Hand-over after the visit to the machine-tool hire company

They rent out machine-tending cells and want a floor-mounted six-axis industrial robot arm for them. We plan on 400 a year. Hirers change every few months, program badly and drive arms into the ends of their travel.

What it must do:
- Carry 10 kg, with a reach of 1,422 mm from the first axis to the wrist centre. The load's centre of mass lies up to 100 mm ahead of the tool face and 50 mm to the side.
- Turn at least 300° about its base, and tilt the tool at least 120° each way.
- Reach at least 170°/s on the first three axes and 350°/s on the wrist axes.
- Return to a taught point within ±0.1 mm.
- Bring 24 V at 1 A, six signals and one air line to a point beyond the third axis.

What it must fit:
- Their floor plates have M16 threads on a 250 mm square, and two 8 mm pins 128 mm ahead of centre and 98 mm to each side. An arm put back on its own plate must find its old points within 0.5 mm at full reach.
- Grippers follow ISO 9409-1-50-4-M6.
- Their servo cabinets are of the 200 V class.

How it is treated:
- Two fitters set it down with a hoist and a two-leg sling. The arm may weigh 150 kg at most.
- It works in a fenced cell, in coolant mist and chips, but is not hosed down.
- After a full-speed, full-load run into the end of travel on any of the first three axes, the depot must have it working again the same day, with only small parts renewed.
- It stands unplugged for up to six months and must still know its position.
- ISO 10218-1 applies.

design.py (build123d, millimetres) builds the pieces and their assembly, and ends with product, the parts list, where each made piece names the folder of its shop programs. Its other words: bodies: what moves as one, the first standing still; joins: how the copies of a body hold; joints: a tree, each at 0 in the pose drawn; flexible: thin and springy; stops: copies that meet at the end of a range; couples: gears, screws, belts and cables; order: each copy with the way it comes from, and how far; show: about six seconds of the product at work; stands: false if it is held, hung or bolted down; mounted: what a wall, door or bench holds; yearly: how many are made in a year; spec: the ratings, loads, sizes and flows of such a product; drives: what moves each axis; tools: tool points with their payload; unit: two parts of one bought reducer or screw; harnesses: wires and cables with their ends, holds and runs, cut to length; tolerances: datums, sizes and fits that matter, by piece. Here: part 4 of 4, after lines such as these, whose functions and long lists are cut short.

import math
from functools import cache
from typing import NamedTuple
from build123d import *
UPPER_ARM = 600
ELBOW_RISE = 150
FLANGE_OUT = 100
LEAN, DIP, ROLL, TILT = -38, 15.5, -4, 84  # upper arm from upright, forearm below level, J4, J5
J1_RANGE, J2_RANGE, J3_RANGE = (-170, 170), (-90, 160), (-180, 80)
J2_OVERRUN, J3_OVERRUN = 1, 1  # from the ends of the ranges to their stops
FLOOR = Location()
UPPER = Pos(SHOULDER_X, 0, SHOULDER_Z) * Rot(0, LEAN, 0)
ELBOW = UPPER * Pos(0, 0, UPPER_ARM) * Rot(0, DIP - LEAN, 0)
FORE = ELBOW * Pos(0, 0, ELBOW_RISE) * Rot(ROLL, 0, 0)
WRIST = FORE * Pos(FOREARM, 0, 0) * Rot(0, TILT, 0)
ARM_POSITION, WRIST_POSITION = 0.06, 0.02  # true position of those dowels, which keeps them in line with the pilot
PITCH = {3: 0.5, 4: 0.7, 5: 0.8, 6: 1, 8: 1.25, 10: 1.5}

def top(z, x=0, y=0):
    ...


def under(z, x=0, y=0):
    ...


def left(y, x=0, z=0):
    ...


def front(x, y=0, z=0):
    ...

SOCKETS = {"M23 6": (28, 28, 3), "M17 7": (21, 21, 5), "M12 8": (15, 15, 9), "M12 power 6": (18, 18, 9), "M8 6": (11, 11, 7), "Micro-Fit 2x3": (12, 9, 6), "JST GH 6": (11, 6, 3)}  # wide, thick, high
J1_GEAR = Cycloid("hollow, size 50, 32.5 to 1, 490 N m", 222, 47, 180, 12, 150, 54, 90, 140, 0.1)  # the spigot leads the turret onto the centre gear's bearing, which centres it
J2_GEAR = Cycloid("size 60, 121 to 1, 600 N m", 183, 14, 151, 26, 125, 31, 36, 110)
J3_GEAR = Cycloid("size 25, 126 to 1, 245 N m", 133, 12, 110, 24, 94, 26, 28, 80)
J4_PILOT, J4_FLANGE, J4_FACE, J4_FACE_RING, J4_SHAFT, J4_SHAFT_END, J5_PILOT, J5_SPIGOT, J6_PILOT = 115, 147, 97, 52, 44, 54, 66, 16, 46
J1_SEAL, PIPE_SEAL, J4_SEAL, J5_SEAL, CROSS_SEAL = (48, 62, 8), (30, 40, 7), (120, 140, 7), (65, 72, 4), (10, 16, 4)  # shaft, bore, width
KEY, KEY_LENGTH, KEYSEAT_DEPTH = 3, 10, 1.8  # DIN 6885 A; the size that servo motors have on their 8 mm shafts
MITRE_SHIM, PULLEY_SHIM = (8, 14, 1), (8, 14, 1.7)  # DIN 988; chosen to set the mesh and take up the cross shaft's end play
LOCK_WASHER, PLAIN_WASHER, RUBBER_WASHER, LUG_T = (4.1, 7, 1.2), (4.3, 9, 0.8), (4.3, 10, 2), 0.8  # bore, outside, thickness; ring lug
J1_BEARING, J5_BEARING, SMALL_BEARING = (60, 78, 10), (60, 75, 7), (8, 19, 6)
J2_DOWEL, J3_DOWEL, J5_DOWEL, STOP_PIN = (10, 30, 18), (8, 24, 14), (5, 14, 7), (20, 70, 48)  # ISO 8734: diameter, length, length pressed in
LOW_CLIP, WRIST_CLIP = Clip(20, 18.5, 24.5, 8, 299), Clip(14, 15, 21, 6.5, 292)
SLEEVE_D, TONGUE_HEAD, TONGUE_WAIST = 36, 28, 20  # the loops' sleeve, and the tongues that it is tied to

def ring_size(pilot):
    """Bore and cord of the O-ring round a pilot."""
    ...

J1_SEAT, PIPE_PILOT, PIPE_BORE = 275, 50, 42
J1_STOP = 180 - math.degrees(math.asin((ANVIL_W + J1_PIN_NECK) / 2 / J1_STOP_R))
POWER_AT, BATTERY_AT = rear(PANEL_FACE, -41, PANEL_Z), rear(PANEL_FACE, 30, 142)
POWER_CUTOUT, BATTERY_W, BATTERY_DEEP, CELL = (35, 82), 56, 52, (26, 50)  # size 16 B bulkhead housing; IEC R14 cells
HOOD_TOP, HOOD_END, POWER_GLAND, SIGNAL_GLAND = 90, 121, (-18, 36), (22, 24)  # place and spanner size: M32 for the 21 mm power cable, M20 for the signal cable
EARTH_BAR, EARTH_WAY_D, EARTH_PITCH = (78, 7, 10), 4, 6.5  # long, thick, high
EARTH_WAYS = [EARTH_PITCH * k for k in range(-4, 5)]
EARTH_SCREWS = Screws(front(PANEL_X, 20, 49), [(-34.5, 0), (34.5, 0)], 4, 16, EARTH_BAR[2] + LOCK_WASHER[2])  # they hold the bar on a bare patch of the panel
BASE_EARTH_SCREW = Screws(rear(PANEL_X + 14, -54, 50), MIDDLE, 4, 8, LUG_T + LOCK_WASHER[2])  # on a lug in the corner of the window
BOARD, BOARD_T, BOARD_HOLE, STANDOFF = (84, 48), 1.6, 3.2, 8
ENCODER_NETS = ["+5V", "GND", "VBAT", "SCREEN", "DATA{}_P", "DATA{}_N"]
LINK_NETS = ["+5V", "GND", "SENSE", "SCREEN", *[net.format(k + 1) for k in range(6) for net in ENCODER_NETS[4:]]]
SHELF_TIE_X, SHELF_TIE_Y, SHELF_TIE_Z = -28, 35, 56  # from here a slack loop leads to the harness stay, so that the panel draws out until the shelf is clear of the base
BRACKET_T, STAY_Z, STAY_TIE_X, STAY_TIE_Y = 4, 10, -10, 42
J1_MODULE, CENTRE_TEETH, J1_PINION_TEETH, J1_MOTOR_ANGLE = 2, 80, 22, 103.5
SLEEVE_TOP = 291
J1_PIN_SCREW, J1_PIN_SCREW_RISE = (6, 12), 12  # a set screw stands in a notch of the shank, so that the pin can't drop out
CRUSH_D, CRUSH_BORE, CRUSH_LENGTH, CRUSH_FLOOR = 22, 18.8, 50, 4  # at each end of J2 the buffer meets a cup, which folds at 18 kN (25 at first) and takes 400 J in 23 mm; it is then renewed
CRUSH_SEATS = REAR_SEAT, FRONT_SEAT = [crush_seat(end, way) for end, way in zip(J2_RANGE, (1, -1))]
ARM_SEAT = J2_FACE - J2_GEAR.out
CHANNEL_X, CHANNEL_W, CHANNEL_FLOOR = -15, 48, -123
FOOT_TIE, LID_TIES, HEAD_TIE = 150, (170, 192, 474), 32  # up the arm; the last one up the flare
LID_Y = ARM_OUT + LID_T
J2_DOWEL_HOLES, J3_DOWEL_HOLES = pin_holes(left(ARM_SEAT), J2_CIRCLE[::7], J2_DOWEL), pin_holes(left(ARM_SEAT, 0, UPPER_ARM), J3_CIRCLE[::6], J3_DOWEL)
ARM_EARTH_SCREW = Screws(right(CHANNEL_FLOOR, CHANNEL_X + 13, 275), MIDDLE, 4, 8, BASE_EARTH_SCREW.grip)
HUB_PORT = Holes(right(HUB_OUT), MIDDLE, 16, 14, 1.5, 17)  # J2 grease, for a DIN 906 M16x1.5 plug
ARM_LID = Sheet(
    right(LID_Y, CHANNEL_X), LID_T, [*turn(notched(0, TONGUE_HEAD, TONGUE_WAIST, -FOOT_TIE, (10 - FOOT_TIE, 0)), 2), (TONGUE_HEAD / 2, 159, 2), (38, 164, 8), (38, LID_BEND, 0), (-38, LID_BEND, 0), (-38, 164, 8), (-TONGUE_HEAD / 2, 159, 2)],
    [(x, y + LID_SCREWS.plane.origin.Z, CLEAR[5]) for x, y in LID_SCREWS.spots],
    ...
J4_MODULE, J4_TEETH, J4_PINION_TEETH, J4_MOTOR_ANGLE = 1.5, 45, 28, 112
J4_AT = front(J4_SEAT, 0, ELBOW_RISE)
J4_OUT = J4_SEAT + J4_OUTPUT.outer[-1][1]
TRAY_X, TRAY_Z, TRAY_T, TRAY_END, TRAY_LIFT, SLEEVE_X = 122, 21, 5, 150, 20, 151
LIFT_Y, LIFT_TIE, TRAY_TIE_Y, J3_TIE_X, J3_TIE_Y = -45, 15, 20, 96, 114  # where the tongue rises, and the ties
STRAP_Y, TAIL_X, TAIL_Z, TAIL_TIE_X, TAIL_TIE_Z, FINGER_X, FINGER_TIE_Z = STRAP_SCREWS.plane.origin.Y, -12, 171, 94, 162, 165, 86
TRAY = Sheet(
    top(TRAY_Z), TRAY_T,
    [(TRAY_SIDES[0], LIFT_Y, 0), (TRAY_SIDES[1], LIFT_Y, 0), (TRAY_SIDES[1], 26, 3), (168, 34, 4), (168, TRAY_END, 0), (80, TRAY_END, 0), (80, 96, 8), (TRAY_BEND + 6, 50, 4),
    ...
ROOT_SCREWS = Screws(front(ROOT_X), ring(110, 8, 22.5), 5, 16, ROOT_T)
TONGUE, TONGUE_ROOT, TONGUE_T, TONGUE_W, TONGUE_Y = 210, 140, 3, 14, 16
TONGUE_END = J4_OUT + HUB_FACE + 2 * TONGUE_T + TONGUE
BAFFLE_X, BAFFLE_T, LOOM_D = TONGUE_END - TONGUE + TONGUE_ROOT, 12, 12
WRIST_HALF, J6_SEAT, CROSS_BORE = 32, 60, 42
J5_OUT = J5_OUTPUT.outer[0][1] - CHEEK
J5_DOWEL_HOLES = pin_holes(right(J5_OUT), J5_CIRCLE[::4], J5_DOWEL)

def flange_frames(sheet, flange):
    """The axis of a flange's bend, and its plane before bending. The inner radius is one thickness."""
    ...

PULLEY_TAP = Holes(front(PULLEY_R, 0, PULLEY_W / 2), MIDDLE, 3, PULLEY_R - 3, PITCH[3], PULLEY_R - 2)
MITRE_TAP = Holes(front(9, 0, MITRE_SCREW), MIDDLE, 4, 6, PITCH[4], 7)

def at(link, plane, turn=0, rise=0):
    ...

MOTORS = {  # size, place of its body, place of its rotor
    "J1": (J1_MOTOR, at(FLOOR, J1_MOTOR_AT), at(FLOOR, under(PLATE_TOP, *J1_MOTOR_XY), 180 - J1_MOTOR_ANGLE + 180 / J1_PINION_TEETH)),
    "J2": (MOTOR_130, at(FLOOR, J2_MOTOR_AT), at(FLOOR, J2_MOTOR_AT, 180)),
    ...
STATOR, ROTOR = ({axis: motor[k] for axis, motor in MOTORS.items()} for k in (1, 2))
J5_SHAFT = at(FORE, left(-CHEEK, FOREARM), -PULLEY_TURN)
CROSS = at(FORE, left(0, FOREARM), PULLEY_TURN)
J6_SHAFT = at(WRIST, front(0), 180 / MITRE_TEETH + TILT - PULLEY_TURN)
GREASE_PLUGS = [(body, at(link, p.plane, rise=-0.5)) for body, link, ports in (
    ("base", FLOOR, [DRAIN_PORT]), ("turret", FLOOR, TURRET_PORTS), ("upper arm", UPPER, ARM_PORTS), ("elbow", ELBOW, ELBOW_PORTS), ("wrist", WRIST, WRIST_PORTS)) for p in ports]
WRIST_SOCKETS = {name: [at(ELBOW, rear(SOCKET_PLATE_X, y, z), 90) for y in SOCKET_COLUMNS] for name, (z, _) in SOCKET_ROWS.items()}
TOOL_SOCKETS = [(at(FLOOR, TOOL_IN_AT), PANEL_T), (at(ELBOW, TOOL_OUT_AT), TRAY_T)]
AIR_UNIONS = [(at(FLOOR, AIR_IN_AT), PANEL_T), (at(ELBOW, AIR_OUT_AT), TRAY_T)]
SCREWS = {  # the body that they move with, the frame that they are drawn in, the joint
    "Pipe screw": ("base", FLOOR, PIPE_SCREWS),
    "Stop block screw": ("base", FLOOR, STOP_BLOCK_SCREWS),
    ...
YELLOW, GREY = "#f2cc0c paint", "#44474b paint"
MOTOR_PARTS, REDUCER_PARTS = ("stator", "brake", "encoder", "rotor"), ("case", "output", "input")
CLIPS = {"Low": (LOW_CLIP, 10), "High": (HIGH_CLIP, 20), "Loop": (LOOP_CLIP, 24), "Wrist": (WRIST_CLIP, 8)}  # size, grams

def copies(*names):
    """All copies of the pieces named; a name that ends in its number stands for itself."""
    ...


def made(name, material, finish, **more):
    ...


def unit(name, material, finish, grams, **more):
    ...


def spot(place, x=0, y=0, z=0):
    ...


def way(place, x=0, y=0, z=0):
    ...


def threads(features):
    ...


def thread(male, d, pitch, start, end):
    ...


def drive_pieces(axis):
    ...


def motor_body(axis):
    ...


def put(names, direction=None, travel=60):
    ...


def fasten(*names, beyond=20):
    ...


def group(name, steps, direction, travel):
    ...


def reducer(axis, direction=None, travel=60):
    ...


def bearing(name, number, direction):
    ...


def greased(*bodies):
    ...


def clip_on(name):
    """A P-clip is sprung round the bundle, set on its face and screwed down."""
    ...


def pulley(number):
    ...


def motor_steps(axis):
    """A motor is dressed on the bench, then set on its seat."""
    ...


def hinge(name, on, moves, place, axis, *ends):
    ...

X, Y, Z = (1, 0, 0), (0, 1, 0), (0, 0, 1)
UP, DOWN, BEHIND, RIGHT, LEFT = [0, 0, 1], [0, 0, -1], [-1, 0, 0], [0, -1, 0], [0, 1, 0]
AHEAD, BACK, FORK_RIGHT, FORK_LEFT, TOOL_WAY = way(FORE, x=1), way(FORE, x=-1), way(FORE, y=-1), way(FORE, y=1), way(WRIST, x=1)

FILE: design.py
# ---------------------------------------------------------------- wiring
# The cabinet holds the mains breaker, the six-axis amplifier, the fused brake and encoder supplies and the two-channel stop circuit, whose contactors cut the drives and let the brakes close.
# 200 V three-phase, from the amplifier through the power socket: J1 and J2 10 A (26 A peak), J3 4 A (10 A), J4 2.4 A (5 A), J5 and J6 1.6 A (3.4 A).
# Earth: from the socket's leading contact to a bar on the panel, and from there, one wire to a terminal, to base, upper arm and each motor, whose bare seat earths its link.
# 24 V, from the brake outputs through the power socket: J1 and J2 0.8 A, J3 0.5 A, J4 to J6 0.3 A.
# 5 V 0.75 A, from the cabinet through the power socket and the encoder board: six encoders, each with a screened data pair.
# 6 V, under 1 mA, from four cells through the board's fuse and diode: the encoders' turn counters.
# Tool: 24 V 1 A and six signals in a screened cable, and one air line, from the base panel to the elbow.
# Each motor has a jacketed 600 V cable, which the gland of its plug grips and seals; single cores run only inside the base, the forearm and the sleeves on the J1 and J4 axes.
MOTOR_WIRES = {"J1": (2.5, 10, 0.8), "J2": (2.5, 10, 0.8), "J3": (0.75, 4, 0.5), "J4": (0.75, 2.4, 0.3), "J5": (0.75, 1.6, 0.3), "J6": (0.75, 1.6, 0.3)}  # mm2, amps, brake amps
# The leading earth contact, which is bonded to the shell, is the third of an M23 (5 + PE) and the last of an M17 (6 + PE) or an M-coded M12 (5 + PE, IEC 61076-2-111).
POWER_PINS = {"M23 6": (1, 2, 6, 3, 4, 5), "M17 7": (1, 2, 3, 7, 4, 5), "M12 power 6": (1, 2, 3, 6, 4, 5)}  # of U, V, W, earth, brake and its 0 V
WRIST_PLUGS = {"power": "M12 power 6", "encoder": "M12 8"}
CORE_COLOURS = ["red", "black", "orange", "grey", "blue", "white", "green", "violet"]
TOOL_NETS = ["TOOL_24V", "TOOL_0V", *[f"TOOL_IO{k + 1}" for k in range(6)]]
SOCKET, SLEEVE = at(FLOOR, POWER_AT), f"dark grey sleeve {SLEEVE_D}"  # rubber tape packs the bundle out to the sleeve under its clip and ties
SLEEVE_OFF, STRIP_PAST, SLEEVE_GAP = SLEEVE_D / 2 + 0.5, 12, 4


def end(on, by, place, **more):
    return {**({"on": on} if on else {}), "by": by, "at": spot(place), "out": way(place, z=1), **({} if "exit" in more else {"row": way(place, x=1)}), **more}


def motor_ends(axis, *exits):
    motor, ends = MOTORS[axis][0], {}
    for name, (kind, back, offset), leaves in zip(("power", "encoder"), motor.sockets, exits or (None, None)):
        part = MOTOR_PARTS[(back > motor.stator) + (back > motor.brake)]
        mouth = at(STATOR[axis], front(motor.frame / 2 + SOCKETS[kind][2], offset, -back))
        ends[f"{axis} {name}"] = end(f"{axis} motor {part}-1", kind, mouth, keyed=f"marked {axis}", **({"exit": leaves} if leaves else {}))
    return ends


def socket_end(housing, y, amps):
    return end("Power socket-1", housing, at(SOCKET, under(-10, 0, y)), amps=amps)


def earth_ways(first, last):
    """Terminals of the earth bar, which the wires enter from above."""
    mouths = at(at(FLOOR, EARTH_SCREWS.plane), left(EARTH_BAR[1] / 2, 0, EARTH_BAR[2] / 2))
    return end("Earth bar-1", "ferrule", mouths * Pos((EARTH_WAYS[first - 1] + EARTH_WAYS[last - 1]) / 2, 0), pins={str(k): spot(mouths, EARTH_WAYS[k - 1]) for k in range(first, last + 1)})


def wrist_ends(mouth):
    """The plugs on one side of the wrist's four sockets."""
    return {f"{axis} {name} socket": end(f"Wrist {name} socket-{k}", plug, at(WRIST_SOCKETS[name][k - 1], mouth), keyed=f"marked {axis}")
            for k, axis in enumerate(("J5", "J6"), 1) for name, plug in WRIST_PLUGS.items()}


def clip_bore(name):
    _, link, screw = SCREWS[f"{name} clip screw"]
    return at(link, screw.plane, rise=CLIPS[name][0].rise)


def clipped(name):
    return {"by": f"{name} clip liner-1", "at": spot(clip_bore(name)), "along": way(clip_bore(name), y=1), "after": f"{name} clip screw-1"}


def past_clip(name, body, beyond, **more):
    """A place behind the middle of a clip: first the motor cables' jackets end there, then the sleeve begins in which their cores go on loose, and so bear the joint's twist."""
    return {"at": spot(clip_bore(name), y=-STRIP_PAST - beyond), "along": way(clip_bore(name), y=1), "body": body, **more}


def on_tongue(on, link, sheet, flange, out, **more):
    """The tie that holds the sleeve on a bent tongue, so far out from the bend."""
    axis, flat = flange_frames(sheet, flange)
    side = 1 if flange.lips[0].angle < 0 else -1
    middle = [Vertex(flat.from_local_coords((math.dist(flange.a, flange.b) / 2, out + k, sheet.t / 2 + side * (SLEEVE_OFF + sheet.t / 2)))).rotate(axis, flange.angle) for k in (0, 1)]
    here, ahead = (sheet.plane.from_local_coords(v.center()) for v in middle)
    return tie(on, link, here, ahead - here, **more)


def tie(on, link, point, along, **more):
    return {**({"tie": on} if on else {}), "at": spot(link, *point), "along": way(link, *along), **more}


def run(start, length, link, points, stop, **cover):
    return {"via": [start, length, *[spot(link, *p) for p in points], stop], **cover}


def motor_cores(axis):
    """Three phases, earth and the brake's pair: net, mm2, colour, amps."""
    size, amps, brake_amps = MOTOR_WIRES[axis]
    return [(f"{axis}_U", size, "brown", amps), (f"{axis}_V", size, "black", amps), (f"{axis}_W", size, "grey", amps), ("PE", size, "green-yellow", 0),
            (f"{axis}_BRAKE", 0.34, "red", brake_amps), (f"{axis}_BRAKE_0V", 0.34, "blue", brake_amps)]


def core_number(axis, pin):
    return str(6 * list(MOTORS).index(axis) + pin)


def motor_cable(axis, plug):
    pins = POWER_PINS[WRIST_PLUGS["power"] if plug.endswith("socket") else MOTORS[axis][0].sockets[0][0]]
    cores = [[net, core_number(axis, k), str(pin), f"{colour} {size} mm2", amps] for k, (pin, (net, size, colour, amps)) in enumerate(zip(pins, motor_cores(axis)), 1)]
    return {"kind": f"6x{MOTOR_WIRES[axis][0]} PTFE robot cable 600 V", "from": "jackets", "to": plug, "cores": cores}


def motor_wires(axis, pins):
    """The cable's cores, from the end of its jacket."""
    return [[net, f"jackets.{core_number(axis, k)}", pin, f"{size} mm2 PTFE flex 600 V {colour}", amps] for k, (pin, (net, size, colour, amps)) in enumerate(zip(pins, motor_cores(axis)), 1)]


def socket_pins(k):
    module, first = ("heavy", 3 * k) if k < 2 else ("light", 3 * k - 6)
    return [*[f"{module}.{first + pin}" for pin in (1, 2, 3)], f"earth.{k + 3}", *[f"brakes.{2 * k + pin}" for pin in (1, 2)]]


def screened_cable(start, stop, nets, supply, amps):
    """The first two cores are the supply's; a pin without a net stays empty."""
    cores = [[net, str(pin), str(pin), *((f"{colour} {supply} mm2", amps) if pin < 3 else (colour, 0.02))] for pin, (net, colour) in enumerate(zip(nets, CORE_COLOURS), 1) if net]
    return {"kind": f"{len(cores)}x0.08 screened twisted-pair PTFE robot cable 600 V", "from": start, "to": stop, "cores": cores}


def encoder_cable(k, start, stop):
    return screened_cable(start, stop, [net.format(k) for net in ENCODER_NETS], 0.14, 0.125)


def wrist_encoder_cable(k):
    """Thin enough for J4's twist: it has no drain core, and its screen is clamped in the shell of the M12 plug."""
    return screened_cable(f"J{k} encoder socket", f"J{k} encoder", [None if net == "SCREEN" else net.format(k) for net in ENCODER_NETS], 0.08, 0.125)


def earth_wire(start, stop, size):
    return ["PE", start, stop, f"{size} mm2 PTFE flex 600 V green-yellow", 0]


def cabinet_cable(name, kind, d, gland, length, points):
    return {"name": name, "ends": {"hood": end("Power socket-1", "heavy-duty", at(SOCKET, top(HOOD_END, 0, gland[0])), drawn="Power plug-1"),
                                   "cabinet": {"by": "open", "at": list(points[-1]), "out": way(FLOOR, points[-2][0] - points[-1][0], points[-2][1] - points[-1][1])}},
            "runs": [run("hood", length, FLOOR, points[:-1], "cabinet")], "cables": [{"kind": kind, "d": d, "from": "hood", "to": "cabinet"}]}


HARNESSES = [
    {"name": "Arm", "after": "Panel gasket-1",  # laid and clipped through the open window; then its lug is screwed to a spot left bare of paint, and it is plugged and tied to the panel before that goes in
     "ends": {
         "heavy": socket_end("Mega-Fit 2x3", -20, 40), "light": socket_end("Mini-Fit 2x6", 0, 10), "brakes": socket_end("Micro-Fit 2x6", 16, 4), "earth": earth_ways(3, 9),
         "arm earth": {"on": "Upper arm-1", "by": "ring M4", "at": spot(at(UPPER, ARM_EARTH_SCREW.plane)), "out": way(UPPER, z=-1), "row": RIGHT},
         **{f"board {k}": {"board": "Encoder board-1", "ref": f"J{k}", "keyed": f"marked J{k}"} for k in range(1, 7)},
         "tool 1": end("Tool socket-1", "M12 8", at(TOOL_SOCKETS[0][0], under(-14))),
         "tool 2": end("Tool socket-2", "M12 8", at(TOOL_SOCKETS[1][0], under(-14)), keyed="marked tool"),
         **wrist_ends(under(-14)), "jackets": past_clip("High", "turret", 0, by="strip"),
         **{f"air {k}": end(f"Air union-{k}", "fitting", at(place, under(-14))) for k, (place, _) in enumerate(AIR_UNIONS, 1)},
         **motor_ends("J1", way(FLOOR, -1, 0, 0.7), BEHIND), **motor_ends("J2", RIGHT, RIGHT), **motor_ends("J3", AHEAD, AHEAD), **motor_ends("J4")},
     "holds": {
         "shelf": tie("Board shelf-1", FLOOR, (SHELF_TIE_X, SHELF_TIE_Y, SHELF_TIE_Z), X),
         "stay": tie("Harness stay-1", FLOOR, (STAY_TIE_X, STAY_TIE_Y, STAY_Z + LOW_CLIP.d / 2 + 0.5), Y),
         "low clip": clipped("Low"), "sleeve": past_clip("High", "turret", SLEEVE_GAP), "high clip": clipped("High"),
         "turret": clipped("Loop"),
         **{name: tie("Arm cable cover-1", UPPER, (CHANNEL_X, LID_Y + off, z), Z)  # tied to the cover before that is screwed on
            for name, z, off in zip(("arm foot", "cover 1", "cover 2", "cover 3"), (FOOT_TIE, *LID_TIES), (*3 * [SLEEVE_OFF], 12))},
         "arm head": on_tongue("Arm cable cover-1", UPPER, ARM_LID, ARM_LID.flanges[1], HEAD_TIE),
         "elbow": on_tongue("Cable tray-1", ELBOW, TRAY, TRAY.flanges[1], LIFT_TIE),
         "tray": tie("Cable tray-1", ELBOW, (SLEEVE_X, TRAY_TIE_Y, TRAY_Z + TRAY_T + SLEEVE_OFF), Y),
         "tray rear": tie("Cable tray-1", ELBOW, (J3_TIE_X, J3_TIE_Y, TRAY_Z + TRAY_T + 6), X),
         "finger": tie("Tie strap-1", ELBOW, (FINGER_X, STRAP_Y + BRACKET_T + 9, FINGER_TIE_Z), Z),
         "strap": tie("Tie strap-1", ELBOW, (TAIL_TIE_X, STRAP_Y + BRACKET_T + 6, TAIL_TIE_Z), X)},
     "runs": [
         ["heavy", 175, "shelf"], ["light", 182, "shelf"], ["brakes", 190, "shelf"], ["earth", 165, "shelf"], ["tool 1", 137, "shelf"], ["air 1", 170, "shelf"], *[[f"board {k}", length, "shelf"] for k, length in enumerate((90, 85, 74, 67, 59, 53), 1)],
         run("shelf", 245, FLOOR, [(30, 40, 58), (65, 70, 45), (30, 100, 28), (-6, 75, 21)], "stay", cover="braid"), run("stay", 68, FLOOR, [], "low clip", cover="braid"),
         run("low clip", 395, FLOOR, [(0, 0, 200), (0, 0, 340)], "sleeve", cover="sleeve"), ["sleeve", SLEEVE_GAP, "jackets"], ["jackets", STRIP_PAST, "high clip"],
         run("high clip", 190, FLOOR, [(-35, 6, 520), (-85, 6, 505)], "J1 power"), run("high clip", 160, FLOOR, [(-30, 5, 525), (-62, 5, 508)], "J1 encoder"),
         run("high clip", 174, FLOOR, [(15, 10, 508), (38, 40, 490), (41, 75, 475)], "J2 power"), run("high clip", 235, FLOOR, [(12, 8, 510), (33, 45, 480), (48, 90, 450)], "J2 encoder"),
         run("high clip", 285, FLOOR, [(-40, -18, 520), (-85, -28, 480), (-80, -10, 410)], "turret", cover="sleeve"),
         run("turret", 580, FLOOR, [(-73, -112, 350), (-66, -150, 280), (0, -190, 250), (80, -195, 310), (120, -185, 420)], "arm foot", cover=SLEEVE),
         run("arm foot", 20, UPPER, [], "cover 1", cover=SLEEVE), run("cover 1", 22, UPPER, [], "cover 2", cover=SLEEVE),
         run("cover 2", 286, UPPER, [], "cover 3", cover="braid"), ["cover 2", 85, "arm earth"], run("cover 3", 56, UPPER, [], "arm head", cover="braid"),
         run("arm head", 520, ELBOW, [(0, -225, -20), (55, -275, 0), (130, -215, 40)], "elbow", cover=SLEEVE),
         run("elbow", 76, ELBOW, [], "tray", cover=SLEEVE),
         ["tray", 125, "tray rear"], ["tray rear", 106, "J3 power"], ["tray rear", 110, "J3 encoder"], ["tray", 115, "tool 2"], ["tray", 145, "air 2"],
         ["tray", 100, "finger"], ["finger", 62, "J5 power socket"], ["finger", 85, "J5 encoder socket"], ["finger", 85, "J6 power socket"], ["finger", 100, "J6 encoder socket"],
         run("finger", 134, ELBOW, [(156, 94, 150)], "strap"), ["strap", 76, "J4 power"], ["strap", 96, "J4 encoder"]],
     "wires": [*[wire for k, axis in enumerate(MOTORS) for wire in motor_wires(axis, socket_pins(k))], earth_wire("earth.9", "arm earth.1", 1.5)],
     "cables": [*[cable for k, axis in enumerate(MOTORS, 1) for cable in (motor_cable(axis, f"{axis} power" + " socket" * (k > 4)), encoder_cable(k, f"board {k}", f"{axis} encoder" + " socket" * (k > 4)))],
                screened_cable("tool 1", "tool 2", TOOL_NETS, 0.14, 1), {"kind": "PU air hose", "d": 4, "from": "air 1", "to": "air 2"}]},
    {"name": "Base earth", "after": "Panel gasket-1",  # long enough to stay on while the panel is drawn out
     "ends": {"bar": earth_ways(2, 2), "lug": {"on": "Base-1", "by": "ring M4", "at": spot(BASE_EARTH_SCREW.plane.location), "out": LEFT, "row": BEHIND}},
     "runs": [run("lug", 230, FLOOR, [(-115, -28, 48), (-70, -62, 40), (-50, -35, 45), (-110, -10, 62)], "bar")], "wires": [earth_wire("bar.2", "lug.1", 2.5)]},
    {"name": "Earth link", "after": "Battery case-1",
     "ends": {"bar": earth_ways(1, 1), "contact": end("Power socket-1", "ferrule", at(SOCKET, under(-10, -10, -36)))},
     "runs": [["contact", 50, "bar"]], "wires": [earth_wire("contact.1", "bar.1", 2.5)]},
    {"name": "Wrist", "after": "Baffle-1",  # threaded and tied to the tongue before the forearm goes over it; 400 mm of it lie along the J4 axis and take the twist
     "ends": {**wrist_ends(top(14)), "jackets": past_clip("Wrist", "elbow", 0, by="strip"),
              **{name: {**plug, "fitted_in_place": True} for axis in ("J5", "J6") for name, plug in motor_ends(axis).items()}},
     "holds": {"clip": clipped("Wrist"), "sleeve": past_clip("Wrist", "elbow", SLEEVE_GAP), "forearm": tie("Tie tongue-1", FORE, (TONGUE_END - 8, TONGUE_Y - LOOM_D / 2, 0), X)},
     "runs": [["J5 power socket", 87, "clip"], ["J5 encoder socket", 80, "clip"], ["J6 power socket", 115, "clip"], ["J6 encoder socket", 105, "clip"],
              ["clip", STRIP_PAST, "jackets"], ["jackets", SLEEVE_GAP, "sleeve"], run("sleeve", 461, ELBOW, [(-10, 12, ELBOW_RISE), (20, 0, ELBOW_RISE), (210, 0, ELBOW_RISE)], "forearm", cover="sleeve"),
              ["forearm", 85, "J5 power"], ["forearm", 68, "J5 encoder"], ["forearm", 85, "J6 power"], ["forearm", 66, "J6 encoder"]],
     "wires": [wire for axis in ("J5", "J6") for wire in motor_wires(axis, [f"{axis} power.{pin}" for pin in range(1, 7)])],
     "cables": [cable for k in (5, 6) for cable in (motor_cable(f"J{k}", f"J{k} power socket"), wrist_encoder_cable(k))]},
    {"name": "Signal link", "after": "Battery case-1",
     "ends": {"link": {"board": "Encoder board-1", "ref": "J7"}, "socket": socket_end("Micro-Fit 2x8", 31, 4)},
     "runs": [run("link", 150, FLOOR, [(-88, 3, 75), (-108, -35, 115)], "socket", cover="twisted")],
     "wires": [[net, f"link.{pin}", f"socket.{pin}", f"AWG24 {CORE_COLOURS[pin - 1 if pin < 5 else 5 - pin % 2]}", 0.75 if pin < 3 else 0.02] for pin, net in enumerate(LINK_NETS, 1)]},
    {"name": "Battery", "after": "Battery case-1",
     "ends": {"board": {"board": "Encoder board-1", "ref": "J8"}, "case": end("Battery case-1", "lead", at(BATTERY_AT.location, under(2 - BATTERY_DEEP, 20, -12)))},
     "runs": [run("case", 105, FLOOR, [(-94, 6, 110), (-110, 12, 78)], "board")],
     "wires": [["CELLS", "case.1", "board.1", "AWG26 red", 0.01], ["GND", "case.2", "board.2", "AWG26 black", 0.01]]},
    cabinet_cable("Cabinet power", "screened motor and brake cable, 31 cores", 21, POWER_GLAND, 640, [(-360, -50, 70), (-450, -40, 35), (-505, 45, 15), (-470, 145, 12), (-385, 200, 12), (-315, 228, 12)]),
    cabinet_cable("Cabinet signal", "screened encoder cable", 13, SIGNAL_GLAND, 690, [(-355, -100, 100), (-440, -160, 60), (-520, -80, 45), (-450, 35, 30), (-285, 200, 30)]),
]


def in_position(zone, *patterns):
    return [{"at": spot(holes.plane.location, x, y, -holes.depth / 2), "d": holes.d, "size": "H7", "position": zone} for holes in patterns for x, y in holes.spots]


product = {
    "name": "Six-axis industrial robot arm, 10 kg, 1422 mm",
    "yearly": 400,
    "pieces": {  # the foundry delivers the A356 castings solution treated and aged to T6, as their casting step orders
        **made("Base", "cast iron", GREY),
        **made("Connector panel", "mild steel S235", GREY),
        **made("Panel gasket", "foam", "black foam"),
        **made("Stop block", "steel C45", "blackened steel"),
        **made("Stop buffer", "TPU", "black rubber"),
        **made("J1 stop pin", "structural steel S355", "blackened steel"),
        **made("J3 stop pin", "mild steel S235", "blackened steel"),
        **made("Crush cup", "aluminium 6063-T6", "aluminium"),
        **made("Crush cap", "aluminium 6061-T6", "aluminium"),
        **made("Board shelf", "mild steel S235", "zinc steel"),
        **made("Harness stay", "mild steel S235", "zinc steel"),
        **made("Encoder board", "FR4", "green"),
        **made("J1 pipe", "steel C45", "blackened steel"),
        **made("Centre gear", "case-hardening steel 16MnCr5", "bright steel"),
        **made("J1 pinion", "case-hardening steel 16MnCr5", "bright steel"),
        **made("Turret", "aluminium A356", YELLOW),
        **made("Cable guide", "PA12", "black plastic"),
        **made("Cable seal", "foam", "black foam"),
        **made("Tie post", "mild steel S235", YELLOW),
        **made("Cover bracket", "mild steel S235", YELLOW),
        **made("Turret cover", "ABS", "#f2cc0c plastic"),
        **made("Upper arm", "aluminium A356", YELLOW),
        **made("Arm cable cover", "mild steel S235", YELLOW),
        **made("Elbow housing", "aluminium A356", YELLOW),
        **made("Cable tray", "mild steel S235", YELLOW),
        **made("Tie strap", "mild steel S235", YELLOW),
        **made("J4 gear", "case-hardening steel 16MnCr5", "bright steel"),
        **made("J4 pinion", "case-hardening steel 16MnCr5", "bright steel"),
        **made("Elbow cover", "aluminium A356", YELLOW),
        **made("J4 hub", "steel C45", YELLOW),
        **made("J4 pipe", "steel C45", "blackened steel"),
        **made("Tie tongue", "steel DC01", "zinc steel"),
        **made("Pipe bush", "acetal (POM)", "black plastic"),
        **made("Baffle", "foam", "black foam"),
        **made("Forearm", "aluminium A356", YELLOW),
        **made("Right cover", "aluminium A356", YELLOW),
        **made("Left cover", "aluminium A356", YELLOW),
        **made("Right gasket", "rubber NBR", "black rubber"),
        **made("Left gasket", "rubber NBR", "black rubber"),
        **made("Motor plate", "mild steel S235", "zinc steel"),
        **made("Wrist housing", "aluminium A356", YELLOW),
        **made("Trunnion", "steel C45", "blackened steel"),
        **made("Cross shaft", "steel C45", "blackened steel"),
        **made("Tool flange", "steel C45", "blackened steel"),
        **{name: piece for axis in MOTORS for name, piece in drive_pieces(axis).items()},
        **{name: {"bought": f"{'ISO7380' if s.button else 'ISO4762'} M{s.m}x{s.length}", "finish": "blackened steel"} for name, (_, _, s) in SCREWS.items()},
        **{f"{name} O-ring": {"bought": "ORING {}x{}".format(*ring_size(pilot)), "material": "rubber NBR"} for name, pilot in (
            ("J1 case", J1_GEAR.spigot), ("J2 case", J2_GEAR.spigot), ("J3 case", J3_GEAR.spigot), ("J4 case", J4_PILOT), ("J5 case", J5_PILOT), ("J6 case", J6_PILOT), ("J1 pipe", PIPE_PILOT), ("Trunnion", CROSS_BORE),
            ("J1 output", J1_GEAR.face_ring), ("J2 output", J2_GEAR.face_ring), ("J3 output", J3_GEAR.face_ring), ("J4 output", J4_FACE_RING), ("J5 output", J5_SPIGOT),
            *[(f"{a} motor", MOTORS[a][0].pilot) for a in ("J1", "J2", "J3", "J4")])},
        **{name: unit("rotary shaft seal {} x {} x {}, type A, nbr".format(*size), "rubber NBR", "black rubber", grams)
           for name, size, grams in (("J1 seal", J1_SEAL, 18), ("J4 pipe seal", PIPE_SEAL, 8), ("J4 seal", J4_SEAL, 48), ("J5 seal", J5_SEAL, 6))},
        **{f"{axis} bearing {side} ring": unit("thin section bearing {} x {} x {}, radial, sealed, {} kN".format(*size, rating), "bearing steel", "ground steel", share * grams)
           for axis, size, rating, grams in (("J1", J1_BEARING, 11.4, 103), ("J5", J5_BEARING, 5, 60)) for side, share in (("inner", 0.42), ("outer", 0.58))},
        **{name: unit("hardened dowel pin {} m6 x {}, steel, ISO 8734".format(*size), "hardened steel, 60 HRC", "ground steel", grams)
           for name, size, grams in (("Stop pin", STOP_PIN, 172), ("J2 dowel", J2_DOWEL, 18.5), ("J3 dowel", J3_DOWEL, 9.5), ("J5 dowel", J5_DOWEL, 2.1))},
        "Stop pin set screw": {"bought": "ISO4026 M{}x{}".format(*J1_PIN_SCREW)},
        "J5 output washer": {"bought": "ISO7089 M4"},
        "Key": unit(f"parallel key DIN6885 A {KEY} x {KEY} x {KEY_LENGTH}, steel C45", "steel C45", "bright steel", 0.7),
        **{f"Shaft bearing {side} ring": unit("deep groove ball bearing 698-2RS, {} x {} x {}, sealed, 2.2 kN".format(*SMALL_BEARING), "bearing steel", "ground steel", grams) for side, grams in (("inner", 2.4), ("outer", 4.8))},
        "Cross shaft seal": unit("rotary shaft seal {} x {} x {}, type A, fkm".format(*CROSS_SEAL), "rubber FKM", "black rubber", 1.2),
        "J1 end washer": unit("shaft end washer 6.6 x 23 x 3", "steel", "blackened steel", 9),
        "J4 end washer": unit("shaft end washer 4.5 x 15 x 2", "steel", "blackened steel", 2.5),
        **{name: unit("shim ring {} x {} x {}, steel, DIN 988".format(*size), "steel", "bright steel", 0.8 * size[2]) for name, size in (("Mitre shim", MITRE_SHIM), ("Pulley shim", PULLEY_SHIM))},
        "Lock washer": unit("spring lock washer M4, DIN 7980, square section, {} x {} x {}".format(*LOCK_WASHER), "spring steel", "zinc steel", 0.2),
        "Rubber washer": unit("rubber washer {} x {} x {}, nbr".format(*RUBBER_WASHER), "rubber NBR", "black rubber", 0.2),
        "Pulley": unit("timing pulley HTD 3M, 24 teeth, 9 mm belt, bore 8, keyway, one flange, without hub", "aluminium 6061", "aluminium", 11, threads=threads([PULLEY_TAP])),
        "Pulley set screw": {"bought": "ISO4026 M3x4"},
        "Belt": unit("timing belt round-tooth 3 mm, 9 wide, endless, 393 long, 131 teeth", "rubber", "black rubber", 9, flexible=True),
        "Mitre gear": unit("mitre gear module 1.25, 20 teeth, bore 8, keyway, hardened teeth", "steel C45", "blackened steel", 22, threads=threads([MITRE_TAP])),
        "Mitre set screw": {"bought": "ISO4026 M4x4"},
        "Grease plug": unit("taper screw plug M8x1, hexagon socket", "steel", "blackened steel", 2, threads=[thread(True, 8, 1, 0, -6)]),
        "Core plug": unit("cup plug DIN443 36", "steel", "zinc steel", 14),
        "Hub core plug": unit("cup plug DIN443 18", "steel", "blackened steel", 5),
        "Hub grease plug": unit("taper screw plug M16x1.5, hexagon socket", "steel", "blackened steel", 12, threads=[thread(True, HUB_PORT.d, HUB_PORT.pitch, 0, -10)]),
        "Hole plug": unit("rubber blanking plug 8, nbr", "rubber NBR", "black rubber", 0.3),
        "Eye bolt": unit("eye bolt DIN580 M10, 230 kg, steel C15E, zinc-plated", "forged steel C15E", "zinc steel", 93, threads=[thread(True, 10, PITCH[10], 0, -17)]),
        "Standoff": unit("hexagon standoff M3x8, male and female", "brass", "brass", 1.5, threads=[thread(False, 3, PITCH[3], 0, -6), thread(True, 3, PITCH[3], -STANDOFF, -STANDOFF - 4)]),
        "Power socket": unit("heavy-duty bulkhead socket 16 B with crimp modules that plug in from behind, 250 V: 6 x 40 A, 12 x 10 A, 36 x 4 A and earth", "aluminium", "#8d9094 paint", 210),
        "Power plug": unit("heavy-duty hood 16 B with an M32 and an M20 gland and crimp modules, 250 V: 6 x 40 A, 12 x 10 A, 36 x 4 A and earth", "aluminium", "#8d9094 paint", 320),
        "Tool socket": unit("M12 panel feed-through, 8 pins, a socket on each side", "brass", "nickel", 18, threads=[thread(True, 12, 1, 0, -14)]),
        "Air union": unit("bulkhead push-in union for 4 mm hose", "brass", "nickel", 18, threads=[thread(True, 12, 1, 0, -14)]),
        "Panel nut": unit("panel nut M12x1", "brass", "nickel", 3, threads=[thread(False, 12, 1, 0, -3)]),
        "Wrist power socket": unit("M12 power panel feed-through, M-coded, 5 poles and leading earth, 630 V 8 A, IP67, M16x1.5", "brass", "nickel", 32, threads=[thread(True, 16, 1.5, 0, -14)]),
        "Wrist encoder socket": unit("M12 panel feed-through, screened, 8 pins, IP67", "brass", "nickel", 18, threads=[thread(True, 12, 1, 0, -14)]),
        "Wrist power nut": unit("panel nut M16x1.5", "brass", "nickel", 5, threads=[thread(False, 16, 1.5, 0, -3)]),
        "Wrist encoder nut": unit("panel nut M12x1", "brass", "nickel", 3, threads=[thread(False, 12, 1, 0, -3)]),
        "Earth bar": unit("earth terminal bar, 9 screw terminals for 0.75 to 6 mm2, two fixing holes", "brass", "brass", 42),
        **{f"{name} clip {part}": unit(f"P-clip {clip.d} mm, band {clip.band} wide, rubber-lined steel, long legs with the M{clip.m} hole {clip.screw} from the centre", material, finish, share * grams, **more)
           for name, (clip, grams) in CLIPS.items() for part, material, finish, share, more in (("band", "steel", "zinc steel", 0.8, {}), ("liner", "rubber", "black rubber", 0.2, {"flexible": True}))},
        "Battery case": unit("panel battery case for 4 C cells in series, with leads", "PP", "black plastic", 60),
        "Battery lid": unit("screw-on lid for the panel battery case", "PP", "black plastic", 20),
        "Cell": unit("alkaline cell LR14 (C), 1.5 V", "steel", "nickel", 68),
    },

    "bodies": {body: copies(*names, *[n for n, s in SCREWS.items() if s[0] == body], *[f"Grease plug-{k}" for k, (on, _) in enumerate(GREASE_PLUGS, 1) if on == body]) for body, names in {
        "base": ["Base"],
        "turret": ["Turret", "J1 reducer case", "J1 case O-ring", "J1 bearing outer ring", "J1 seal", "Eye bolt", "Tie post", "Cover bracket", "Turret cover", "Rubber washer", *motor_body("J1"), *motor_body("J2"),
                   "J1 motor O-ring", "J2 motor O-ring", "J2 reducer case", "J2 case O-ring", "Cable guide", "Cable seal", "J1 stop pin", "Stop pin set screw", "Crush cup", "Crush cap",
                   "High clip band", "High clip liner", "Loop clip band", "Loop clip liner"],
        "upper arm": ["Upper arm", "J2 reducer output", "J3 reducer output", "J2 output O-ring", "J3 output O-ring", "Lock washer-2", "Arm cable cover", "Core plug", "Hub core plug", "Hub grease plug",
                      "J2 dowel", "J3 dowel", "Stop pin", "J3 stop pin", "Stop buffer"],
        "elbow": ["Elbow housing", "J3 reducer case", "J3 case O-ring", *motor_body("J3"), *motor_body("J4"), "J3 motor O-ring", "J4 motor O-ring", "J4 reducer case", "J4 case O-ring", "J4 pipe seal",
                  "Elbow cover", "J4 seal", "Cable tray", "Tie strap", "Tool socket-2", "Air union-2", "Panel nut-2", "Panel nut-4",
                  "Wrist clip band", "Wrist clip liner", "Wrist power socket", "Wrist encoder socket", "Wrist power nut", "Wrist encoder nut"],
        "forearm": ["Forearm", "J4 reducer output", "J4 output O-ring", "J4 hub", "J4 pipe", "Tie tongue", "Right cover", "Left cover", "Hole plug", "Motor plate", "Belt", *motor_body("J5"), *motor_body("J6"),
                    "Right gasket", "Left gasket", "J5 reducer case", "J5 case O-ring", "J5 bearing outer ring", "J5 seal-2", "Pipe bush", "Baffle"],
        "wrist": ["Wrist housing", "J5 reducer output", "Trunnion", "J5 bearing inner ring", "Shaft bearing outer ring", "J6 reducer case", "Trunnion O-ring", "J6 case O-ring", "J5 seal-1",
                  "J5 output O-ring", "J5 dowel", "J5 output washer", "Cross shaft seal"],
        "flange": ["Tool flange", "J6 reducer output"],
        "J1 input": ["J1 reducer input", "Centre gear", "J1 bearing inner ring"],
        "J1 rotor": ["J1 motor rotor", "J1 pinion", "J1 end washer"],
        "J2 rotor": ["J2 motor rotor", "J2 reducer input"],
        "J3 rotor": ["J3 motor rotor", "J3 reducer input"],
        "J4 input": ["J4 reducer input", "J4 gear"],
        "J4 rotor": ["J4 motor rotor", "J4 pinion", "J4 end washer"],
        "J5 input": ["J5 reducer input", "Pulley-2", "Pulley set screw-2"],
        "J5 rotor": ["J5 motor rotor", "Pulley-1", "Pulley set screw-1"],
        "J6 input": ["J6 reducer input", "Mitre gear-2", "Mitre set screw-2"],
        "cross shaft": ["Cross shaft", "Key", "Shaft bearing inner ring", "Mitre shim", "Pulley shim", "Mitre gear-1", "Mitre set screw-1", "Pulley-4", "Pulley set screw-4"],
        "J6 rotor": ["J6 motor rotor", "Pulley-3", "Pulley set screw-3"],
    }.items()},
    "joins": [
        ["J1 bearing inner ring-1", "Centre gear-1", "press"], ["J5 bearing inner ring-1", "Trunnion-1", "press"], ["J4 pipe-1", "J4 hub-1", "press"],
        ["J5 seal-1", "Wrist housing-1", "press"], ["J5 seal-2", "Forearm-1", "press"], ["Cross shaft seal-1", "Trunnion-1", "press"], ["Baffle-1", "Tie tongue-1", "press"],
        ["Stop buffer-1", "Stop pin-1", "press"], ["Stop buffer-2", "J3 stop pin-1", "press"], *[[f"Crush cap-{k}", f"Crush cup-{k}", "press"] for k in (1, 2)],
        ["J1 seal-1", "Turret-1", "press"], ["J4 pipe seal-1", "Elbow housing-1", "press"], ["J4 seal-1", "Elbow cover-1", "press"],
        ["Power plug-1", "Power socket-1", "press"],  # pushed on by hand and held by the socket's two locking levers
        *[[c, holder, "press"] for name, holder in (("Core plug", "Upper arm-1"), ("Hole plug", "Right cover-1"), ("Shaft bearing inner ring", "Cross shaft-1"),
                                                    ("Hub core plug", "Upper arm-1"), ("Stop pin", "Upper arm-1"), ("J3 stop pin", "Upper arm-1"), ("J5 dowel", "Wrist housing-1"),
                                                    ("J2 dowel", "Upper arm-1"), ("J3 dowel", "Upper arm-1"), ("Pipe bush", "J4 pipe-1"), ("Cable seal", "Cable guide-1")) for c in copies(name)],
    ],
    "joints": [
        hinge("J1", "base", "turret", Pos(0, 0, J1_SEAT), Z, *J1_RANGE),
        hinge("J2", "turret", "upper arm", UPPER, Y, *[end - LEAN for end in J2_RANGE]),
        hinge("J3", "upper arm", "elbow", ELBOW, Y, *[end + LEAN - DIP for end in J3_RANGE]),  # 260 degrees against the upper arm; the controller counts from the horizontal, and allows 445 with J2
        hinge("J4", "elbow", "forearm", FORE * Pos(J4_OUT, 0, 0), X, -200 - ROLL, 200 - ROLL),
        hinge("J5", "forearm", "wrist", WRIST, Y, -140 - TILT, 140 - TILT),
        hinge("J6", "wrist", "flange", WRIST * Pos(FLANGE_OUT, 0, 0), X, -360, 360),
        hinge("J1 input", "turret", "J1 input", Pos(0, 0, SLEEVE_TOP), Z),
        hinge("J4 input", "elbow", "J4 input", at(ELBOW, J4_AT), Z),
        hinge("J5 input", "forearm", "J5 input", J5_SHAFT, Z),
        hinge("J6 input", "wrist", "J6 input", J6_SHAFT, Z),
        hinge("cross shaft", "wrist", "cross shaft", CROSS, Z),
        *[hinge(f"{axis} rotor", on, f"{axis} rotor", ROTOR[axis], Z) for axis, on in zip(MOTORS, ("turret", "turret", "elbow", "elbow", "forearm", "forearm"))],
    ],
    "stops": [{"joint": joint, "at": round(end + way * past - drawn, 1), "between": [striker, met]} for joint, ends, past, drawn, striker, anvils in (
        ("J1", J1_RANGE, J1_STOP - J1_RANGE[1], 0, "J1 stop pin-1", 2 * copies("Stop block")), ("J2", J2_RANGE, J2_OVERRUN, LEAN, "Stop buffer-1", copies("Crush cap")),
        ("J3", J3_RANGE, J3_OVERRUN, DIP - LEAN, "Stop buffer-2", 2 * copies("Elbow housing"))) for end, way, met in zip(ends, (-1, 1), anvils)],
    "couples": [
        *[{"follows": follows, "drive": axis, "ratio": ratio, "between": copies(f"{axis} reducer input", f"{axis} reducer {part}"), "unit": True} for axis, follows, ratio, part in (
            ("J1", "J1 input", 32.5, "output"), ("J2", "J2 rotor", -121, "output"), ("J3", "J3 rotor", 126, "output"),
            ("J4", "J4 input", -50, "output"), ("J5", "J5 input", -80, "output"), ("J6", "J6 input", -50, "output"))],
        {"follows": "J1 rotor", "drive": "J1 input", "ratio": CENTRE_TEETH / J1_PINION_TEETH, "between": ["J1 pinion-1", "Centre gear-1"]},
        {"follows": "J4 rotor", "drive": "J4 input", "ratio": -J4_TEETH / J4_PINION_TEETH, "between": ["J4 pinion-1", "J4 gear-1"]},
        {"follows": "J5 rotor", "drive": "J5 input", "between": ["Pulley-1", "Pulley-2"], "belt": "Belt-1"},
        {"follows": "cross shaft", "drive": "J6 input", "ratio": -1, "between": ["Mitre gear-1", "Mitre gear-2"]},
        {"follows": "J6 rotor", "drive": "cross shaft", "between": ["Pulley-3", "Pulley-4"], "belt": "Belt-2"},  # it also turns one to one with J5, which the controller makes up for
    ],
    "drives": [{"joint": axis, "by": copies(f"{axis} motor stator", f"{axis} motor rotor"), "rated": rated, "peak": peak, "speed": speed, "brake": True, **({"with": "J5"} if axis == "J6" else {})}
               for axis, rated, peak, speed in (("J1", 490, 1200, 210), ("J2", 580, 1500, 190), ("J3", 240, 600, 210), ("J4", 35, 98, 400), ("J5", 24, 51, 400), ("J6", 11, 23, 600))],
    "tools": [{"on": "Tool flange-1", "at": spot(WRIST, FLANGE_OUT), "payload_kg": 10}],
    "tolerances": {  # each pair of dowel holes is measured from its reducer's face and pilot
        "Upper arm": {"datums": [[J2_GEAR.carrier / 2 - 3, ARM_SEAT, 0], [J2_GEAR.carrier / 2, ARM_SEAT + 2, 0], [J3_GEAR.carrier / 2, ARM_SEAT + 2, UPPER_ARM]], "features": in_position(ARM_POSITION, J2_DOWEL_HOLES, J3_DOWEL_HOLES)},
        "Wrist housing": {"datums": [[J5_SPIGOT / 2 + 2, J5_OUT, 0], [J5_SPIGOT / 2, J5_OUT + 2, 0], [J6_SEAT - 2, 0, J6_PILOT / 2]], "features": in_position(WRIST_POSITION, J5_DOWEL_HOLES)},
    },
    "harnesses": HARNESSES,
    "order": [
        {"group": "base", "steps": [put("Base"), put("Harness stay", DOWN, 80), *fasten("Stay screw")]}, {"put": ["@base"]},
        put("Stop block", UP), *fasten("Stop block screw"), put("J1 pipe O-ring", UP), put("J1 pipe", UP), *fasten("Pipe screw"),
        *group("J1 reducer", [reducer("J1"), put("J1 output O-ring", DOWN)], UP, 130), *fasten("J1 carrier screw"), put("J1 case O-ring", UP, 80),
        put("Centre gear", UP), *fasten("Centre gear screw"), bearing("J1 bearing", 1, UP),
        put("Turret", UP, 100), *fasten("J1 case screw"), put("J1 seal", UP, 30), put("J1 stop pin", DOWN), put("Stop pin set screw", list(X), 20),
        *[put(f"Crush cup-{k}", way(seat.location, z=1)) for k, seat in enumerate(CRUSH_SEATS, 1)], *fasten("Rear cup screw", "Front cup screw", beyond=CRUSH_LENGTH),
        *[put(f"Crush cap-{k}", way(seat.location, z=1), 15) for k, seat in enumerate(CRUSH_SEATS, 1)],
        put("Cable guide", UP, 150), *fasten("Guide screw"), put("Eye bolt", UP), *motor_steps("J1"), put("Tie post", UP, 230), *fasten("Tie post screw"),
        *group("J2 reducer", [reducer("J2"), put("J2 case O-ring", LEFT), put("J2 output O-ring", RIGHT)], RIGHT, 120), *fasten("J2 case screw"),
        *group("upper arm", [put("Upper arm"), put("Core plug-3, Core plug-4, Hub core plug-1, Hub grease plug", RIGHT),
                             put("Core plug-1, Core plug-2, Hub core plug-2, J2 dowel, J3 dowel, Stop pin, J3 stop pin", LEFT), put("Stop buffer", LEFT)], RIGHT, 60),
        *fasten("J2 carrier screw"), *motor_steps("J2"),
        *group("elbow", [reducer("J3"), put("J3 case O-ring", LEFT), put("J3 output O-ring", RIGHT), put("Elbow housing", LEFT), *fasten("J3 case screw"), put("J4 pipe seal", AHEAD, 70)], LEFT, 60),
        *fasten("J3 carrier screw"), *motor_steps("J3"),
        *group("J4 reducer", [reducer("J4"), put("J4 case O-ring", BACK), put("J4 gear", BACK), *fasten("J4 gear screw")], AHEAD, 70), *fasten("J4 case screw"),
        put("Elbow cover", AHEAD), *fasten("Elbow cover screw"), put("J4 seal", AHEAD), put("J4 output O-ring", AHEAD),
        *group("J4 hub", [put("J4 hub"), put("J4 pipe", AHEAD, 120), put("Pipe bush-1", BACK), put("Pipe bush-2", AHEAD)], AHEAD, 120), *fasten("J4 hub screw"), *motor_steps("J4"),
        *greased("base", "turret", "upper arm", "elbow"),
        *group("tray", [put("Cable tray"), put("Tool socket-2, Air union-2", LEFT), put("Panel nut-2, Panel nut-4", RIGHT, 20)], AHEAD, 90), *fasten("Tray screw"),
        *group("strap", [put("Tie strap"), put("Wrist power socket, Wrist encoder socket", BACK, 25), put("Wrist power nut, Wrist encoder nut", AHEAD, 20)], LEFT, 20), *fasten("Strap screw"),
        put("Tie tongue", AHEAD), *fasten("Tongue screw"), put("Baffle", AHEAD, 90), *clip_on("Wrist"),
        *group("forearm", [put("Forearm"), put("J5 seal-2", FORK_LEFT)], AHEAD, TONGUE + 30),
        *[{"put": [c], "path": [[25 * v for v in AHEAD], [120 * v for v in way(FORE, 0, y, z)]]} for c, (y, z) in zip(copies("Forearm screw"), ROOT_SCREWS.spots)],
        *group("wrist", [put("Wrist housing"), put("J5 seal-1, J5 dowel", FORK_RIGHT)], AHEAD, 130),
        *group("J5 reducer", [reducer("J5"), put("J5 case O-ring, J5 output O-ring", FORK_LEFT)], FORK_RIGHT, 60), *fasten("J5 case screw"),
        put("J5 output washer", FORK_LEFT, 80), *fasten("J5 output screw"),
        *group("trunnion", [put("Trunnion"), put("Cross shaft seal", FORK_RIGHT), bearing("Shaft bearing", 1, FORK_RIGHT), put("Cross shaft", FORK_LEFT), bearing("Shaft bearing", 2, FORK_LEFT),
                            put("Mitre shim", FORK_RIGHT), put("Pulley shim", FORK_LEFT), put("Key", way(CROSS, x=1), 15), put("Mitre gear-1", FORK_RIGHT), put("Mitre set screw-1", way(CROSS, x=1), 15),
                            bearing("J5 bearing", 1, FORK_LEFT), put("Trunnion O-ring", FORK_RIGHT)], FORK_LEFT, 60), *fasten("Trunnion screw"),
        *group("J6 reducer", [reducer("J6"), put("J6 case O-ring", way(WRIST, x=-1)), put("Mitre gear-2", way(WRIST, x=-1)), put("Mitre set screw-2", way(J6_SHAFT, x=1), 15)], TOOL_WAY, 70), *fasten("J6 case screw"),
        put("Tool flange", TOOL_WAY), *fasten("Flange screw"),
        *greased("wrist"), put("Panel gasket", BEHIND),
        *clip_on("Low"), *clip_on("High"), *clip_on("Loop"), put("Lock washer-1", BEHIND), put("Lock washer-2", RIGHT), *fasten("Base earth screw", "Arm earth screw"),
        *group("panel", [put("Board shelf"), put("Standoff", DOWN), put("Encoder board", DOWN), *fasten("Board screw"), put("Connector panel", BEHIND), *fasten("Shelf screw"),
                         put("Earth bar", list(X), 20), put("Lock washer-3, Lock washer-4", list(X), 20), *fasten("Earth screw"),
                         put("Tool socket-1, Air union-1", BEHIND), put("Panel nut-1, Panel nut-3", list(X), 20),
                         put("Power socket", BEHIND), *fasten("Socket screw"), put("Battery case", BEHIND), *fasten("Battery case screw"), put("Cell", BEHIND), put("Battery lid", BEHIND), *fasten("Battery screw")], BEHIND, 180),
        *fasten("Panel screw"), put("Cable seal", UP, 12), put("Arm cable cover", RIGHT), *fasten("Arm cover screw"),
        *motor_steps("J5"), *motor_steps("J6"), put("Belt-1", FORK_RIGHT), put("Belt-2", FORK_LEFT), *pulley(2), *pulley(4),
        put("Cover bracket", UP, 90), *fasten("Bracket screw"), put("Turret cover", LEFT, 150), put("Rubber washer", UP), *fasten("Turret cover screw"),
        put("Right gasket", FORK_RIGHT), put("Right cover", FORK_RIGHT), *fasten("Right cover screw"), put("Hole plug", FORK_RIGHT),
        put("Left gasket", FORK_LEFT), put("Left cover", FORK_LEFT), *fasten("Left cover screw"), put("Power plug", BEHIND),
    ],
    "show": [
        {"move": {"J1": -50, "J2": 73, "J3": -58, "J5": -24}, "seconds": 1.4},
        {"move": {"J2": 45, "J3": -60, "J5": 6, "J6": 90}, "seconds": 0.9},
        {"move": {"J1": 70, "J4": 94, "J5": -84, "J6": -180}, "seconds": 1.5},
        {"move": {"J2": 75, "J3": -100, "J5": -140, "J6": 190}, "seconds": 1.1},
        {"move": {"J1": 0, "J2": 0, "J3": 0, "J4": 0, "J5": 0, "J6": 0}, "seconds": 1.5},
    ],
    "stands": False,  # bolted down in a fenced cell, whose gate switch guards the joints' pinch points
    "mounted": ["Base-1"],
    "spec": {"grams": 130000, "volts": 200, "mates": [["Tool flange-1", "PCD 50"], ["Base-1", "holes 250"]]},
}
